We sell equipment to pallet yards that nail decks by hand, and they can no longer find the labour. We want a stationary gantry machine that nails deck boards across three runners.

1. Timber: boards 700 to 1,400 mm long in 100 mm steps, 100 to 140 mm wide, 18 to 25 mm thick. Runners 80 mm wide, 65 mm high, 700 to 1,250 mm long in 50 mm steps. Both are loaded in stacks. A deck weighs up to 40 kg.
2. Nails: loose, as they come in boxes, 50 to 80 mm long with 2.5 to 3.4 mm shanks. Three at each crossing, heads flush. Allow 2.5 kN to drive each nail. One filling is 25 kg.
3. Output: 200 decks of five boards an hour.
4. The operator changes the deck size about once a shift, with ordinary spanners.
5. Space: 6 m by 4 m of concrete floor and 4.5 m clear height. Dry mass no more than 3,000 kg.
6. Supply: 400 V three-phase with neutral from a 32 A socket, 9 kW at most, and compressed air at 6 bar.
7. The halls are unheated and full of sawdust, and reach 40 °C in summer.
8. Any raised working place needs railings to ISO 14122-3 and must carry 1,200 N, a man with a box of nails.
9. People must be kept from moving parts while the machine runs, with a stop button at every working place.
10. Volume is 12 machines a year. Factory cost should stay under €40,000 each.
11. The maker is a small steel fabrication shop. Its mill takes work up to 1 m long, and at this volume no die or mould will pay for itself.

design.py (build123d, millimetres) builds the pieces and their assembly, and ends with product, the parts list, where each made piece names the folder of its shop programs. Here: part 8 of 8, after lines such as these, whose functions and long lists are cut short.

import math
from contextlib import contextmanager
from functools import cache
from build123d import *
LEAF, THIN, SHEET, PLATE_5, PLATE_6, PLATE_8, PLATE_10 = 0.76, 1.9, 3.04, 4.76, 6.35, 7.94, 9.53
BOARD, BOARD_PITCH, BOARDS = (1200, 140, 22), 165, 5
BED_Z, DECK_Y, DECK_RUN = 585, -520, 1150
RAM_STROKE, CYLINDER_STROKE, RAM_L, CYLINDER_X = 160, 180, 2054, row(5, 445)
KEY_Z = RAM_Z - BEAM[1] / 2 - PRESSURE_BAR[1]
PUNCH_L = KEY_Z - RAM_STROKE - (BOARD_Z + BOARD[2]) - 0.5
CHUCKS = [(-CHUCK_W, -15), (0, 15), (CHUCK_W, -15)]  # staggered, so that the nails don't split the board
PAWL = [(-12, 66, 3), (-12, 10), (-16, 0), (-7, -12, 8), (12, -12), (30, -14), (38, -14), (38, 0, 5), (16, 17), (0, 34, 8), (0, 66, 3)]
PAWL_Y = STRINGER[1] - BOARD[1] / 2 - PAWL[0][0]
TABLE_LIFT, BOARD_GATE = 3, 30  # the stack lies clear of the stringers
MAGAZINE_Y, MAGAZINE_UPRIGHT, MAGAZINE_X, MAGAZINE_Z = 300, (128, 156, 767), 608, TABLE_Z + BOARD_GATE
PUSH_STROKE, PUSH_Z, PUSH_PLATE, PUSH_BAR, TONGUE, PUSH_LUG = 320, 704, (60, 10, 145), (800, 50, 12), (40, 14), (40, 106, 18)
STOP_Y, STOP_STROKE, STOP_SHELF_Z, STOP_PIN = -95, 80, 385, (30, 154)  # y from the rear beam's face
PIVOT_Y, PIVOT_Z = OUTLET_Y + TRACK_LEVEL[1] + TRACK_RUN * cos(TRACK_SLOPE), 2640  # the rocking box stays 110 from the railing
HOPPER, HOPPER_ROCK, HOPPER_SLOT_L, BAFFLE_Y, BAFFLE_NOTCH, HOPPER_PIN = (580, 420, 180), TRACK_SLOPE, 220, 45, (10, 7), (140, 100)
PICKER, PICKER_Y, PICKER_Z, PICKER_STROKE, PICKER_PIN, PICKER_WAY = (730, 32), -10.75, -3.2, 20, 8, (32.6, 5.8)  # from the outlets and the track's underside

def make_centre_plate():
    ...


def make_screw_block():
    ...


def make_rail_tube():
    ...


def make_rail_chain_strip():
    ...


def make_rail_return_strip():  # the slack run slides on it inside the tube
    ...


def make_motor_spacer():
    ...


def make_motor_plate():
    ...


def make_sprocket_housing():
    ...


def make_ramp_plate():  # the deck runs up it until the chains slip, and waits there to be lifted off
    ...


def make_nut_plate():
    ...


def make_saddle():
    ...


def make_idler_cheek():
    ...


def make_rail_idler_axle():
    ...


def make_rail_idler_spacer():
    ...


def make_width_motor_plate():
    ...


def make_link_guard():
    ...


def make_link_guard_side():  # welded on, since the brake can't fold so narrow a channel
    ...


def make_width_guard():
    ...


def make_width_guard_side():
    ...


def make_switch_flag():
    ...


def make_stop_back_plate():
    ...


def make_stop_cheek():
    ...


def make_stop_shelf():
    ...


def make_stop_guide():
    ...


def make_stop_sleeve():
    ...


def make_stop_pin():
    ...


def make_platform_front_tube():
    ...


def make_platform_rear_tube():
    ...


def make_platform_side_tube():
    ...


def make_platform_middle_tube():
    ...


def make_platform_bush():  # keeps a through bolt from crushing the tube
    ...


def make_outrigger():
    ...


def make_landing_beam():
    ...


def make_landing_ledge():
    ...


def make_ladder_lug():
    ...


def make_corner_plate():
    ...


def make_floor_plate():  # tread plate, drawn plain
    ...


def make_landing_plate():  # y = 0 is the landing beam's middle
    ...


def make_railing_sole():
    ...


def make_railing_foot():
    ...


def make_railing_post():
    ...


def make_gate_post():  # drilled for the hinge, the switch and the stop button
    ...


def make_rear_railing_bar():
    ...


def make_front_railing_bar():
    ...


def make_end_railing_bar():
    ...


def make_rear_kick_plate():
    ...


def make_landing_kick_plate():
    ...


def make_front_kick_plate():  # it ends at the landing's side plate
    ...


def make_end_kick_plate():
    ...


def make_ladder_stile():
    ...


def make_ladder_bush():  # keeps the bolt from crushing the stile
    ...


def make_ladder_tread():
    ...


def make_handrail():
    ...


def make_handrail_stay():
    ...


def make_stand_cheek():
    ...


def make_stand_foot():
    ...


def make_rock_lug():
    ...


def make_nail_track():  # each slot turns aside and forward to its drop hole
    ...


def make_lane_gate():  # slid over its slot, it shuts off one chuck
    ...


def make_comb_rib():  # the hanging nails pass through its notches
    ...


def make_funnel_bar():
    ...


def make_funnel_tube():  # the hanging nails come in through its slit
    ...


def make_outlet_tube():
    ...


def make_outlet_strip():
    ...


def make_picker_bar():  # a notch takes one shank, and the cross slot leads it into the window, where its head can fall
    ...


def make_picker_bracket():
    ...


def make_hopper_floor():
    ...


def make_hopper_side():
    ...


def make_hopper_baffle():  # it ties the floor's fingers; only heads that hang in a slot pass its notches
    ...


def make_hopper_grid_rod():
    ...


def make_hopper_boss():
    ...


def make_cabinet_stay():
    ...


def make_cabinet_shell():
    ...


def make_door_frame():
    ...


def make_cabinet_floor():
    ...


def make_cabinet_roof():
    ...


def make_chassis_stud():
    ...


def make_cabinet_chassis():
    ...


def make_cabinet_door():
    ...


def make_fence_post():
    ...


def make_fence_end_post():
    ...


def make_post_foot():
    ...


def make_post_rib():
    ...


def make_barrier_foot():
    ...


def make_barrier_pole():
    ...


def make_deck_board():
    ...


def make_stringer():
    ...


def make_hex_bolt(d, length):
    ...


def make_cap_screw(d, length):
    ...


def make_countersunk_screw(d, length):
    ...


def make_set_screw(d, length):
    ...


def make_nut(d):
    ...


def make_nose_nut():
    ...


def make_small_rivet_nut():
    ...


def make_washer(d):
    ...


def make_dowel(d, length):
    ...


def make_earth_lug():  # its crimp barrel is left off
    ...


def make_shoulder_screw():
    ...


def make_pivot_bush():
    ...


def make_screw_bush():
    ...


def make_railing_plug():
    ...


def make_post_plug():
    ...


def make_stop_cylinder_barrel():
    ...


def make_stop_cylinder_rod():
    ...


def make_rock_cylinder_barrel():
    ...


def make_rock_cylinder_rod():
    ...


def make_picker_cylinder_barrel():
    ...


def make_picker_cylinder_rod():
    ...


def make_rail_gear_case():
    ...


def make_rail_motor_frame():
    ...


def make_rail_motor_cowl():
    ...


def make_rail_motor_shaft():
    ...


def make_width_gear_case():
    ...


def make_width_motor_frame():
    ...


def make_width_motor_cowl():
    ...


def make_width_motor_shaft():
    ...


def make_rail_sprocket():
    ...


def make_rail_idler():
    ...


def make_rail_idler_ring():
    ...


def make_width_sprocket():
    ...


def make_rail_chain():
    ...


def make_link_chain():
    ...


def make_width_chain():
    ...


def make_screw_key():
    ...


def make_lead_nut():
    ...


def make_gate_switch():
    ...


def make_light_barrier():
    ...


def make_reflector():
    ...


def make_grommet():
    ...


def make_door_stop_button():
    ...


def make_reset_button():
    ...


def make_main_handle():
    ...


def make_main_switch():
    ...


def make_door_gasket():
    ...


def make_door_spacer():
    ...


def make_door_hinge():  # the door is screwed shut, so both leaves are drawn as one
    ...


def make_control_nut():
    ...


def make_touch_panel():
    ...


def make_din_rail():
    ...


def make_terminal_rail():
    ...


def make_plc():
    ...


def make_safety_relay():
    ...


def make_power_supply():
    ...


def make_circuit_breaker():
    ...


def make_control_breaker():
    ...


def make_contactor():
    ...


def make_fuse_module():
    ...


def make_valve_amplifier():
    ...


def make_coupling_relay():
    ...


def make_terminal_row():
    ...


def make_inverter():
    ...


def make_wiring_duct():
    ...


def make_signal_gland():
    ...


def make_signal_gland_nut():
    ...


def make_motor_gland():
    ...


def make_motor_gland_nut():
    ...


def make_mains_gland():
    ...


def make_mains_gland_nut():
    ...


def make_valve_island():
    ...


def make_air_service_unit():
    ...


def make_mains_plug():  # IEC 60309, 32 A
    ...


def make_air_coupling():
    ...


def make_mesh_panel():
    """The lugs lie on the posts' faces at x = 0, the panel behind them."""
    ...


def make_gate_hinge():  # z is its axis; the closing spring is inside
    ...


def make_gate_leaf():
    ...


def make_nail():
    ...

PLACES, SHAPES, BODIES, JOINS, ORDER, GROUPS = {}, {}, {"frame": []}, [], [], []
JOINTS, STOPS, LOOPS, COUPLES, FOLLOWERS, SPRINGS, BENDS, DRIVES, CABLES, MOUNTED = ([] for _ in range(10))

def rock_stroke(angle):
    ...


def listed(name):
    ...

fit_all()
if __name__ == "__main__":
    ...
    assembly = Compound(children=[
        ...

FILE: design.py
        *[place * make_lead_nut() for place in PLACES["Lead nut"]],  # Lead nut
        *[place * make_stop_back_plate() for place in PLACES["Stop back plate"]],  # Stop back plate
        *[place * make_stop_cheek() for place in PLACES["Stop cheek"]],  # Stop cheek
        *[place * make_stop_shelf() for place in PLACES["Stop shelf"]],  # Stop shelf
        *[place * make_stop_guide() for place in PLACES["Stop guide"]],  # Stop guide
        *[place * make_stop_sleeve() for place in PLACES["Stop sleeve"]],  # Stop sleeve
        *[place * make_centre_plate() for place in PLACES["Centre plate"]],  # Centre plate
        *[place * make_stop_cylinder_barrel() for place in PLACES["Stop cylinder barrel"]],  # Stop cylinder barrel
        *[place * make_stop_cylinder_rod() for place in PLACES["Stop cylinder rod"]],  # Stop cylinder rod
        *[place * make_stop_pin() for place in PLACES["Stop pin"]],  # Stop pin
        *[place * make_rail_tube() for place in PLACES["Rail tube"]],  # Rail tube
        *[place * make_motor_spacer() for place in PLACES["Motor spacer"]],  # Motor spacer
        *[place * make_motor_plate() for place in PLACES["Motor plate"]],  # Motor plate
        *[place * make_ramp_plate() for place in PLACES["Ramp plate"]],  # Ramp plate
        *[place * make_nut_plate() for place in PLACES["Nut plate"]],  # Nut plate
        *[place * make_saddle() for place in PLACES["Saddle"]],  # Saddle
        *[place * make_switch_flag() for place in PLACES["Switch flag"]],  # Switch flag
        *[place * make_idler_cheek() for place in PLACES["Idler cheek"]],  # Idler cheek
        *[place * make_rail_chain_strip() for place in PLACES["Rail chain strip"]],  # Rail chain strip
        *[place * make_rail_return_strip() for place in PLACES["Rail return strip"]],  # Rail return strip
        *[place * make_rail_idler() for place in PLACES["Rail idler"]],  # Rail idler
        *[place * make_rail_idler_ring() for place in PLACES["Rail idler ring"]],  # Rail idler ring
        *[place * make_rail_idler_spacer() for place in PLACES["Rail idler spacer"]],  # Rail idler spacer
        *[place * make_rail_idler_axle() for place in PLACES["Rail idler axle"]],  # Rail idler axle
        *[place * make_rail_gear_case() for place in PLACES["Rail gear case"]],  # Rail gear case
        *[place * make_rail_motor_frame() for place in PLACES["Rail motor frame"]],  # Rail motor frame
        *[place * make_rail_motor_cowl() for place in PLACES["Rail motor cowl"]],  # Rail motor cowl
        *[place * make_rail_motor_shaft() for place in PLACES["Rail motor shaft"]],  # Rail motor shaft
        *[place * make_rail_sprocket() for place in PLACES["Rail sprocket"]],  # Rail sprocket
        *[place * make_rail_chain() for place in PLACES["Rail chain"]],  # Rail chain
        *[place * make_sprocket_housing() for place in PLACES["Sprocket housing"]],  # Sprocket housing
        *[place * make_screw_block() for place in PLACES["Screw block"]],  # Screw block
        *[place * make_screw_bush() for place in PLACES["Screw bush"]],  # Screw bush
        *[place * make_screw_key() for place in PLACES["Screw key"]],  # Screw key
        *[place * make_width_sprocket() for place in PLACES["Width sprocket"]],  # Width sprocket
        *[place * make_width_motor_plate() for place in PLACES["Width motor plate"]],  # Width motor plate
        *[place * make_width_gear_case() for place in PLACES["Width gear case"]],  # Width gear case
        *[place * make_width_motor_frame() for place in PLACES["Width motor frame"]],  # Width motor frame
        *[place * make_width_motor_cowl() for place in PLACES["Width motor cowl"]],  # Width motor cowl
        *[place * make_width_motor_shaft() for place in PLACES["Width motor shaft"]],  # Width motor shaft
        *[place * make_width_chain() for place in PLACES["Width chain"]],  # Width chain
        *[place * make_link_chain() for place in PLACES["Link chain"]],  # Link chain

        *[place * make_link_guard() for place in PLACES["Link guard"]],  # Link guard
        *[place * make_link_guard_side() for place in PLACES["Link guard side"]],  # Link guard side
        *[place * make_width_guard() for place in PLACES["Width guard"]],  # Width guard
        *[place * make_width_guard_side() for place in PLACES["Width guard side"]],  # Width guard side
        *[place * make_platform_front_tube() for place in PLACES["Platform front tube"]],  # Platform front tube
        *[place * make_platform_side_tube() for place in PLACES["Platform side tube"]],  # Platform side tube
        *[place * make_platform_rear_tube() for place in PLACES["Platform rear tube"]],  # Platform rear tube
        *[place * make_platform_middle_tube() for place in PLACES["Platform middle tube"]],  # Platform middle tube
        *[place * make_outrigger() for place in PLACES["Outrigger"]],  # Outrigger
        *[place * make_landing_beam() for place in PLACES["Landing beam"]],  # Landing beam
        *[place * make_landing_ledge() for place in PLACES["Landing ledge"]],  # Landing ledge
        *[place * make_platform_bush() for place in PLACES["Platform bush"]],  # Platform bush
        *[place * make_ladder_lug() for place in PLACES["Ladder lug"]],  # Ladder lug
        *[place * make_small_rivet_nut() for place in PLACES["Small rivet nut"]],  # Small rivet nut
        *[place * make_corner_plate() for place in PLACES["Corner plate"]],  # Corner plate
        *[place * make_floor_plate() for place in PLACES["Floor plate"]],  # Floor plate
        *[place * make_landing_plate() for place in PLACES["Landing plate"]],  # Landing plate
        *[place * make_grommet() for place in PLACES["Grommet"]],  # Grommet
        *[place * make_railing_sole() for place in PLACES["Railing sole"]],  # Railing sole
        *[place * make_railing_foot() for place in PLACES["Railing foot"]],  # Railing foot
        *[place * make_railing_post() for place in PLACES["Railing post"]],  # Railing post
        *[place * make_gate_post() for place in PLACES["Gate post"]],  # Gate post
        *[place * make_rear_railing_bar() for place in PLACES["Rear railing bar"]],  # Rear railing bar
        *[place * make_front_railing_bar() for place in PLACES["Front railing bar"]],  # Front railing bar
        *[place * make_end_railing_bar() for place in PLACES["End railing bar"]],  # End railing bar
        *[place * make_rear_kick_plate() for place in PLACES["Rear kick plate"]],  # Rear kick plate
        *[place * make_end_kick_plate() for place in PLACES["End kick plate"]],  # End kick plate
        *[place * make_landing_kick_plate() for place in PLACES["Landing kick plate"]],  # Landing kick plate
        *[place * make_front_kick_plate() for place in PLACES["Front kick plate"]],  # Front kick plate
        *[place * make_railing_plug() for place in PLACES["Railing plug"]],  # Railing plug
        *[place * make_gate_hinge() for place in PLACES["Gate hinge"]],  # Gate hinge
        *[place * make_gate_leaf() for place in PLACES["Gate leaf"]],  # Gate leaf
        *[place * make_gate_switch() for place in PLACES["Gate switch"]],  # Gate switch
        *[place * make_ladder_stile() for place in PLACES["Ladder stile"]],  # Ladder stile
        *[place * make_ladder_bush() for place in PLACES["Ladder bush"]],  # Ladder bush
        *[place * make_ladder_tread() for place in PLACES["Ladder tread"]],  # Ladder tread
        *[place * make_handrail_stay() for place in PLACES["Handrail stay"]],  # Handrail stay
        *[place * make_handrail() for place in PLACES["Handrail"]],  # Handrail
        *[place * make_nail_track() for place in PLACES["Nail track"]],  # Nail track
        *[place * make_comb_rib() for place in PLACES["Comb rib"]],  # Comb rib
        *[place * make_stand_cheek() for place in PLACES["Stand cheek"]],  # Stand cheek
        *[place * make_funnel_bar() for place in PLACES["Funnel bar"]],  # Funnel bar
        *[place * make_funnel_tube() for place in PLACES["Funnel tube"]],  # Funnel tube
        *[place * make_stand_foot() for place in PLACES["Stand foot"]],  # Stand foot
        *[place * make_rock_lug() for place in PLACES["Rock lug"]],  # Rock lug
        *[place * make_lane_gate() for place in PLACES["Lane gate"]],  # Lane gate
        *[place * make_outlet_tube() for place in PLACES["Outlet tube"]],  # Outlet tube
        *[place * make_outlet_strip() for place in PLACES["Outlet strip"]],  # Outlet strip
        *[place * make_picker_bar() for place in PLACES["Picker bar"]],  # Picker bar
        *[place * make_picker_bracket() for place in PLACES["Picker bracket"]],  # Picker bracket
        *[place * make_picker_cylinder_barrel() for place in PLACES["Picker cylinder barrel"]],  # Picker cylinder barrel
        *[place * make_picker_cylinder_rod() for place in PLACES["Picker cylinder rod"]],  # Picker cylinder rod
        *[place * make_nose_nut() for place in PLACES["Nose nut"]],  # Nose nut
        *[place * make_pivot_bush() for place in PLACES["Pivot bush"]],  # Pivot bush
        *[place * make_hopper_floor() for place in PLACES["Hopper floor"]],  # Hopper floor
        *[place * make_hopper_side() for place in PLACES["Hopper side"]],  # Hopper side
        *[place * make_hopper_baffle() for place in PLACES["Hopper baffle"]],  # Hopper baffle
        *[place * make_hopper_grid_rod() for place in PLACES["Hopper grid rod"]],  # Hopper grid rod
        *[place * make_hopper_boss() for place in PLACES["Hopper boss"]],  # Hopper boss
        *[place * make_shoulder_screw() for place in PLACES["Shoulder screw"]],  # Shoulder screw
        *[place * make_rock_cylinder_barrel() for place in PLACES["Rock cylinder barrel"]],  # Rock cylinder barrel
        *[place * make_rock_cylinder_rod() for place in PLACES["Rock cylinder rod"]],  # Rock cylinder rod
        *[place * make_valve_island() for place in PLACES["Valve island"]],  # Valve island
        *[place * make_air_service_unit() for place in PLACES["Air service unit"]],  # Air service unit
        *[place * make_earth_lug() for place in PLACES["Earth lug"]],  # Earth lug
        *[place * make_cabinet_stay() for place in PLACES["Cabinet stay"]],  # Cabinet stay
        *[place * make_cabinet_shell() for place in PLACES["Cabinet shell"]],  # Cabinet shell
        *[place * make_chassis_stud() for place in PLACES["Chassis stud"]],  # Chassis stud
        *[place * make_cabinet_floor() for place in PLACES["Cabinet floor"]],  # Cabinet floor
        *[place * make_door_frame() for place in PLACES["Door frame"]],  # Door frame
        *[place * make_cabinet_roof() for place in PLACES["Cabinet roof"]],  # Cabinet roof
        *[place * make_signal_gland() for place in PLACES["Signal gland"]],  # Signal gland
        *[place * make_signal_gland_nut() for place in PLACES["Signal gland nut"]],  # Signal gland nut
        *[place * make_motor_gland() for place in PLACES["Motor gland"]],  # Motor gland
        *[place * make_motor_gland_nut() for place in PLACES["Motor gland nut"]],  # Motor gland nut
        *[place * make_mains_gland() for place in PLACES["Mains gland"]],  # Mains gland
        *[place * make_mains_gland_nut() for place in PLACES["Mains gland nut"]],  # Mains gland nut
        *[place * make_cabinet_chassis() for place in PLACES["Cabinet chassis"]],  # Cabinet chassis
        *[place * make_terminal_rail() for place in PLACES["Terminal rail"]],  # Terminal rail
        *[place * make_din_rail() for place in PLACES["Din rail"]],  # Din rail
        *[place * make_wiring_duct() for place in PLACES["Wiring duct"]],  # Wiring duct
        *[place * make_control_breaker() for place in PLACES["Control breaker"]],  # Control breaker
        *[place * make_circuit_breaker() for place in PLACES["Circuit breaker"]],  # Circuit breaker
        *[place * make_power_supply() for place in PLACES["Power supply"]],  # Power supply
        *[place * make_fuse_module() for place in PLACES["Fuse module"]],  # Fuse module
        *[place * make_safety_relay() for place in PLACES["Safety relay"]],  # Safety relay
        *[place * make_contactor() for place in PLACES["Contactor"]],  # Contactor
        *[place * make_terminal_row() for place in PLACES["Terminal row"]],  # Terminal row
        *[place * make_plc() for place in PLACES["Plc"]],  # Plc
        *[place * make_valve_amplifier() for place in PLACES["Valve amplifier"]],  # Valve amplifier
        *[place * make_coupling_relay() for place in PLACES["Coupling relay"]],  # Coupling relay
        *[place * make_inverter() for place in PLACES["Inverter"]],  # Inverter
        *[place * make_door_gasket() for place in PLACES["Door gasket"]],  # Door gasket
        *[place * make_door_spacer() for place in PLACES["Door spacer"]],  # Door spacer
        *[place * make_cabinet_door() for place in PLACES["Cabinet door"]],  # Cabinet door
        *[place * make_touch_panel() for place in PLACES["Touch panel"]],  # Touch panel
        *[place * make_door_stop_button() for place in PLACES["Door stop button"]],  # Door stop button
        *[place * make_main_handle() for place in PLACES["Main handle"]],  # Main handle
        *[place * make_reset_button() for place in PLACES["Reset button"]],  # Reset button
        *[place * make_control_nut() for place in PLACES["Control nut"]],  # Control nut
        *[place * make_main_switch() for place in PLACES["Main switch"]],  # Main switch
        *[place * make_door_hinge() for place in PLACES["Door hinge"]],  # Door hinge
        *[place * make_barrier_foot() for place in PLACES["Barrier foot"]],  # Barrier foot
        *[place * make_barrier_pole() for place in PLACES["Barrier pole"]],  # Barrier pole
        *[place * make_light_barrier() for place in PLACES["Light barrier"]],  # Light barrier
        *[place * make_reflector() for place in PLACES["Reflector"]],  # Reflector
        *[place * make_post_foot() for place in PLACES["Post foot"]],  # Post foot
        *[place * make_fence_end_post() for place in PLACES["Fence end post"]],  # Fence end post
        *[place * make_post_rib() for place in PLACES["Post rib"]],  # Post rib
        *[place * make_post_plug() for place in PLACES["Post plug"]],  # Post plug
        *[place * make_fence_post() for place in PLACES["Fence post"]],  # Fence post
        *[place * make_mesh_panel() for place in PLACES["Mesh panel"]],  # Mesh panel
        *[place * make_stringer() for place in PLACES["Stringer"]],  # Stringer
        *[place * make_deck_board() for place in PLACES["Deck board"]],  # Deck board
        *[place * make_nail() for place in PLACES["Nail"]],  # Nail
        *[place * make_mains_plug() for place in PLACES["Mains plug"]],  # Mains plug
        *[place * make_air_coupling() for place in PLACES["Air coupling"]],  # Air coupling
        *[place * make_cap_screw(10, 80) for place in PLACES["Cap screw M10x80"]],  # Cap screw M10x80
        *[place * make_cap_screw(12, 70) for place in PLACES["Cap screw M12x70"]],  # Cap screw M12x70
        *[place * make_cap_screw(3, 12) for place in PLACES["Cap screw M3x12"]],  # Cap screw M3x12
        *[place * make_cap_screw(4, 10) for place in PLACES["Cap screw M4x10"]],  # Cap screw M4x10
        *[place * make_cap_screw(4, 12) for place in PLACES["Cap screw M4x12"]],  # Cap screw M4x12
        *[place * make_cap_screw(5, 16) for place in PLACES["Cap screw M5x16"]],  # Cap screw M5x16
        *[place * make_cap_screw(5, 8) for place in PLACES["Cap screw M5x8"]],  # Cap screw M5x8
        *[place * make_cap_screw(6, 12) for place in PLACES["Cap screw M6x12"]],  # Cap screw M6x12
        *[place * make_cap_screw(6, 16) for place in PLACES["Cap screw M6x16"]],  # Cap screw M6x16
        *[place * make_cap_screw(6, 20) for place in PLACES["Cap screw M6x20"]],  # Cap screw M6x20
        *[place * make_cap_screw(8, 20) for place in PLACES["Cap screw M8x20"]],  # Cap screw M8x20
        *[place * make_cap_screw(8, 70) for place in PLACES["Cap screw M8x70"]],  # Cap screw M8x70
        *[place * make_cap_screw(8, 90) for place in PLACES["Cap screw M8x90"]],  # Cap screw M8x90
        *[place * make_countersunk_screw(10, 50) for place in PLACES["Countersunk screw M10x50"]],  # Countersunk screw M10x50
        *[place * make_countersunk_screw(3, 16) for place in PLACES["Countersunk screw M3x16"]],  # Countersunk screw M3x16
        *[place * make_countersunk_screw(5, 20) for place in PLACES["Countersunk screw M5x20"]],  # Countersunk screw M5x20
        *[place * make_countersunk_screw(6, 25) for place in PLACES["Countersunk screw M6x25"]],  # Countersunk screw M6x25
        *[place * make_countersunk_screw(6, 30) for place in PLACES["Countersunk screw M6x30"]],  # Countersunk screw M6x30
        *[place * make_countersunk_screw(8, 40) for place in PLACES["Countersunk screw M8x40"]],  # Countersunk screw M8x40
        *[place * make_dowel(10, 80) for place in PLACES["Dowel 10x80"]],  # Dowel 10x80
        *[place * make_dowel(5, 22) for place in PLACES["Dowel 5x22"]],  # Dowel 5x22
        *[place * make_dowel(6, 60) for place in PLACES["Dowel 6x60"]],  # Dowel 6x60
        *[place * make_hex_bolt(10, 20) for place in PLACES["Hex bolt M10x20"]],  # Hex bolt M10x20
        *[place * make_hex_bolt(10, 30) for place in PLACES["Hex bolt M10x30"]],  # Hex bolt M10x30
        *[place * make_hex_bolt(10, 45) for place in PLACES["Hex bolt M10x45"]],  # Hex bolt M10x45
        *[place * make_hex_bolt(12, 100) for place in PLACES["Hex bolt M12x100"]],  # Hex bolt M12x100
        *[place * make_hex_bolt(12, 35) for place in PLACES["Hex bolt M12x35"]],  # Hex bolt M12x35
        *[place * make_hex_bolt(16, 40) for place in PLACES["Hex bolt M16x40"]],  # Hex bolt M16x40
        *[place * make_hex_bolt(16, 60) for place in PLACES["Hex bolt M16x60"]],  # Hex bolt M16x60
        *[place * make_hex_bolt(6, 12) for place in PLACES["Hex bolt M6x12"]],  # Hex bolt M6x12
        *[place * make_hex_bolt(8, 16) for place in PLACES["Hex bolt M8x16"]],  # Hex bolt M8x16
        *[place * make_hex_bolt(8, 20) for place in PLACES["Hex bolt M8x20"]],  # Hex bolt M8x20
        *[place * make_hex_bolt(8, 30) for place in PLACES["Hex bolt M8x30"]],  # Hex bolt M8x30
        *[place * make_hex_bolt(8, 35) for place in PLACES["Hex bolt M8x35"]],  # Hex bolt M8x35
        *[place * make_hex_bolt(8, 60) for place in PLACES["Hex bolt M8x60"]],  # Hex bolt M8x60
        *[place * make_nut(10) for place in PLACES["Nut M10"]],  # Nut M10
        *[place * make_nut(12) for place in PLACES["Nut M12"]],  # Nut M12
        *[place * make_nut(16) for place in PLACES["Nut M16"]],  # Nut M16
        *[place * make_nut(4) for place in PLACES["Nut M4"]],  # Nut M4
        *[place * make_nut(6) for place in PLACES["Nut M6"]],  # Nut M6
        *[place * make_nut(8) for place in PLACES["Nut M8"]],  # Nut M8
        *[place * make_set_screw(6, 10) for place in PLACES["Set screw M6x10"]],  # Set screw M6x10
        *[place * make_set_screw(6, 6) for place in PLACES["Set screw M6x6"]],  # Set screw M6x6
        *[place * make_set_screw(8, 10) for place in PLACES["Set screw M8x10"]],  # Set screw M8x10
        *[place * make_washer(10) for place in PLACES["Washer M10"]],  # Washer M10
        *[place * make_washer(16) for place in PLACES["Washer M16"]],  # Washer M16
        *[place * make_washer(6) for place in PLACES["Washer M6"]],  # Washer M6
        *[place * make_washer(8) for place in PLACES["Washer M8"]],  # Washer M8
    ])
    product = {
        "name": "Hydraulic pallet deck nailer",
        "yearly": 12,
        "pieces": {name: listed(name) for name in PLACES},
        "bodies": BODIES, "joins": JOINS, "joints": JOINTS, "stops": STOPS, "loops": LOOPS, "couples": COUPLES, "followers": FOLLOWERS, "springs": SPRINGS, "bends": BENDS,
        "drives": DRIVES,
        "tools": [{"on": "Feed pawl-2", "at": [0, PAWL_Y + PAWL[0][0], BED_Z + 20], "payload_kg": 40},
                  {"on": "Punch-5", "at": [*CHUCKS[1], KEY_Z - PUNCH_L], "payload_kg": 0},
                  {"on": "Hopper floor-1", "at": [0, PIVOT_Y + HOPPER[1] / 2, PIVOT_Z + SHEET], "payload_kg": 25}],
        # Rails. 400 V 3~ 22 A: mains plug, 5G6, main switch, three motor breakers. 24 V 20 A: the power supply, from one phase and N through the control breaker.
        #   The fuse module splits it: PLC and panel 2 A, safety relay 2 A, sensors 2 A, encoder 1 A, valve island 2 A, oil valves 4 A, safety valve 4 A, fan 6 A.
        #   Earth: from the terminal row to a ring lug each on chassis, door, cabinet floor and column. The 20 cables have 107 live cores, the row 114 ways.
        #   Oil, 55 bar, 62 L/min: tank, strainer, pump, safety valve, valve block, cooler, filter, tank. Air, 6 bar: the coupling and the service unit.
        # Pump motor, 15 A: breaker 1, contactors 1 and 2 in series, 4G2.5. Ram valve, 1.3 A: outputs 1 and 2 through coupling relays 1 and 2.
        # Feed valve, two coils of 1.5 A: the analogue output through the valve amplifier; both valves in one 9G1. Cooler fan, 3 A: output 3 through coupling relay 3, 3G1.
        # Rail motors, 1.1 A each: breaker 2, inverter, two screened 4G1.5. Width motor, 0.8 A: breaker 3, reversing contactors 3 and 4 (outputs 5, 6), 4G1.5.
        # Board pusher, deck stop, nail box, picker: valve island on outputs 7 to 11, 12 x 0.5, which also brings the pressure switch to input 27. Encoder: fast counter, 8 x 0.25.
        # Upper sensor box, inputs 1 to 12: nine nails, the outer stringers, full depth. Infeed box, 13 to 18: board, middle stringer, feed reference and limit, pusher in and out.
        # Outfeed box, 19 to 23: width, deck, deck stop up and down. Ram up: 24. Oil switch: 25, 26. Safety relay tripped: 28. The ram starts only with nails, stringers and board seen. The rail and width motors stand while it presses.
        # Stop buttons (door, column, outfeed, both outer magazines, platform), gate switch and light barrier: safety relay, with the reset button on the door. It drops contactors 1 to 4,
        #   the inverter's torque, the air dump valve, the supply of the ram's relays and of the amplifier, and the safety valve (7G1), whose spool switches it watches.
        "cables": CABLES,
        "order": ORDER,
        # A row takes 2.3 s (ram 1 down and 0.6 up, feed and push 0.7) and fresh stringers 3.1 s: five boards in 14.6 s, 20 a minute.
        "show": [
            {"move": {"deck stop": STOP_STROKE}, "seconds": 0.3},
            {"move": {"deck stop": 0}, "seconds": 0.3},
            {"move": {"left outfeed": 1300, "right outfeed": 1300, "deck": 866, "rock": rock_stroke(HOPPER_ROCK)}, "seconds": 2.4},
            {"move": {"feed": BOARD_PITCH, "next deck": BOARD_PITCH, "picker": PICKER_STROKE, "rock": 0}, "seconds": 0.6},
            {"move": {"board pusher": PUSH_STROKE, "next board": MAGAZINE_Y, "picker": 0, "rock": rock_stroke(-HOPPER_ROCK)}, "seconds": 0.6},
            {"move": {"ram": RAM_STROKE - TABLE_LIFT, "board pusher": 0, "rock": 0}, "seconds": 1},
            {"move": {"ram": 0}, "seconds": 1}],
        "stands": False, "mounted": MOUNTED,  # anchored to the floor
        "carries": [{"on": ["Floor plate-1"], "newtons": 1200}],  # a man with a box of nails
        "spec": {"grams": 2500000, "volts": 400, "watts": 9000,
                 "work": [{"drive": "ram", "by": "fluid", "out": "ram", "travel": RAM_STROKE, "newtons": 22500, "rated": 30800}],  # nine nails of 2.5 kN
                 "loads": [{"on": "Clinching plate-2", "newtons": 7500, "way": [0, 0, -1], "at": [0, 0, BED_Z]},
                           {"in": "Cabinet door-1", "bar": 0}]},  # its gasket only keeps dust out
    }
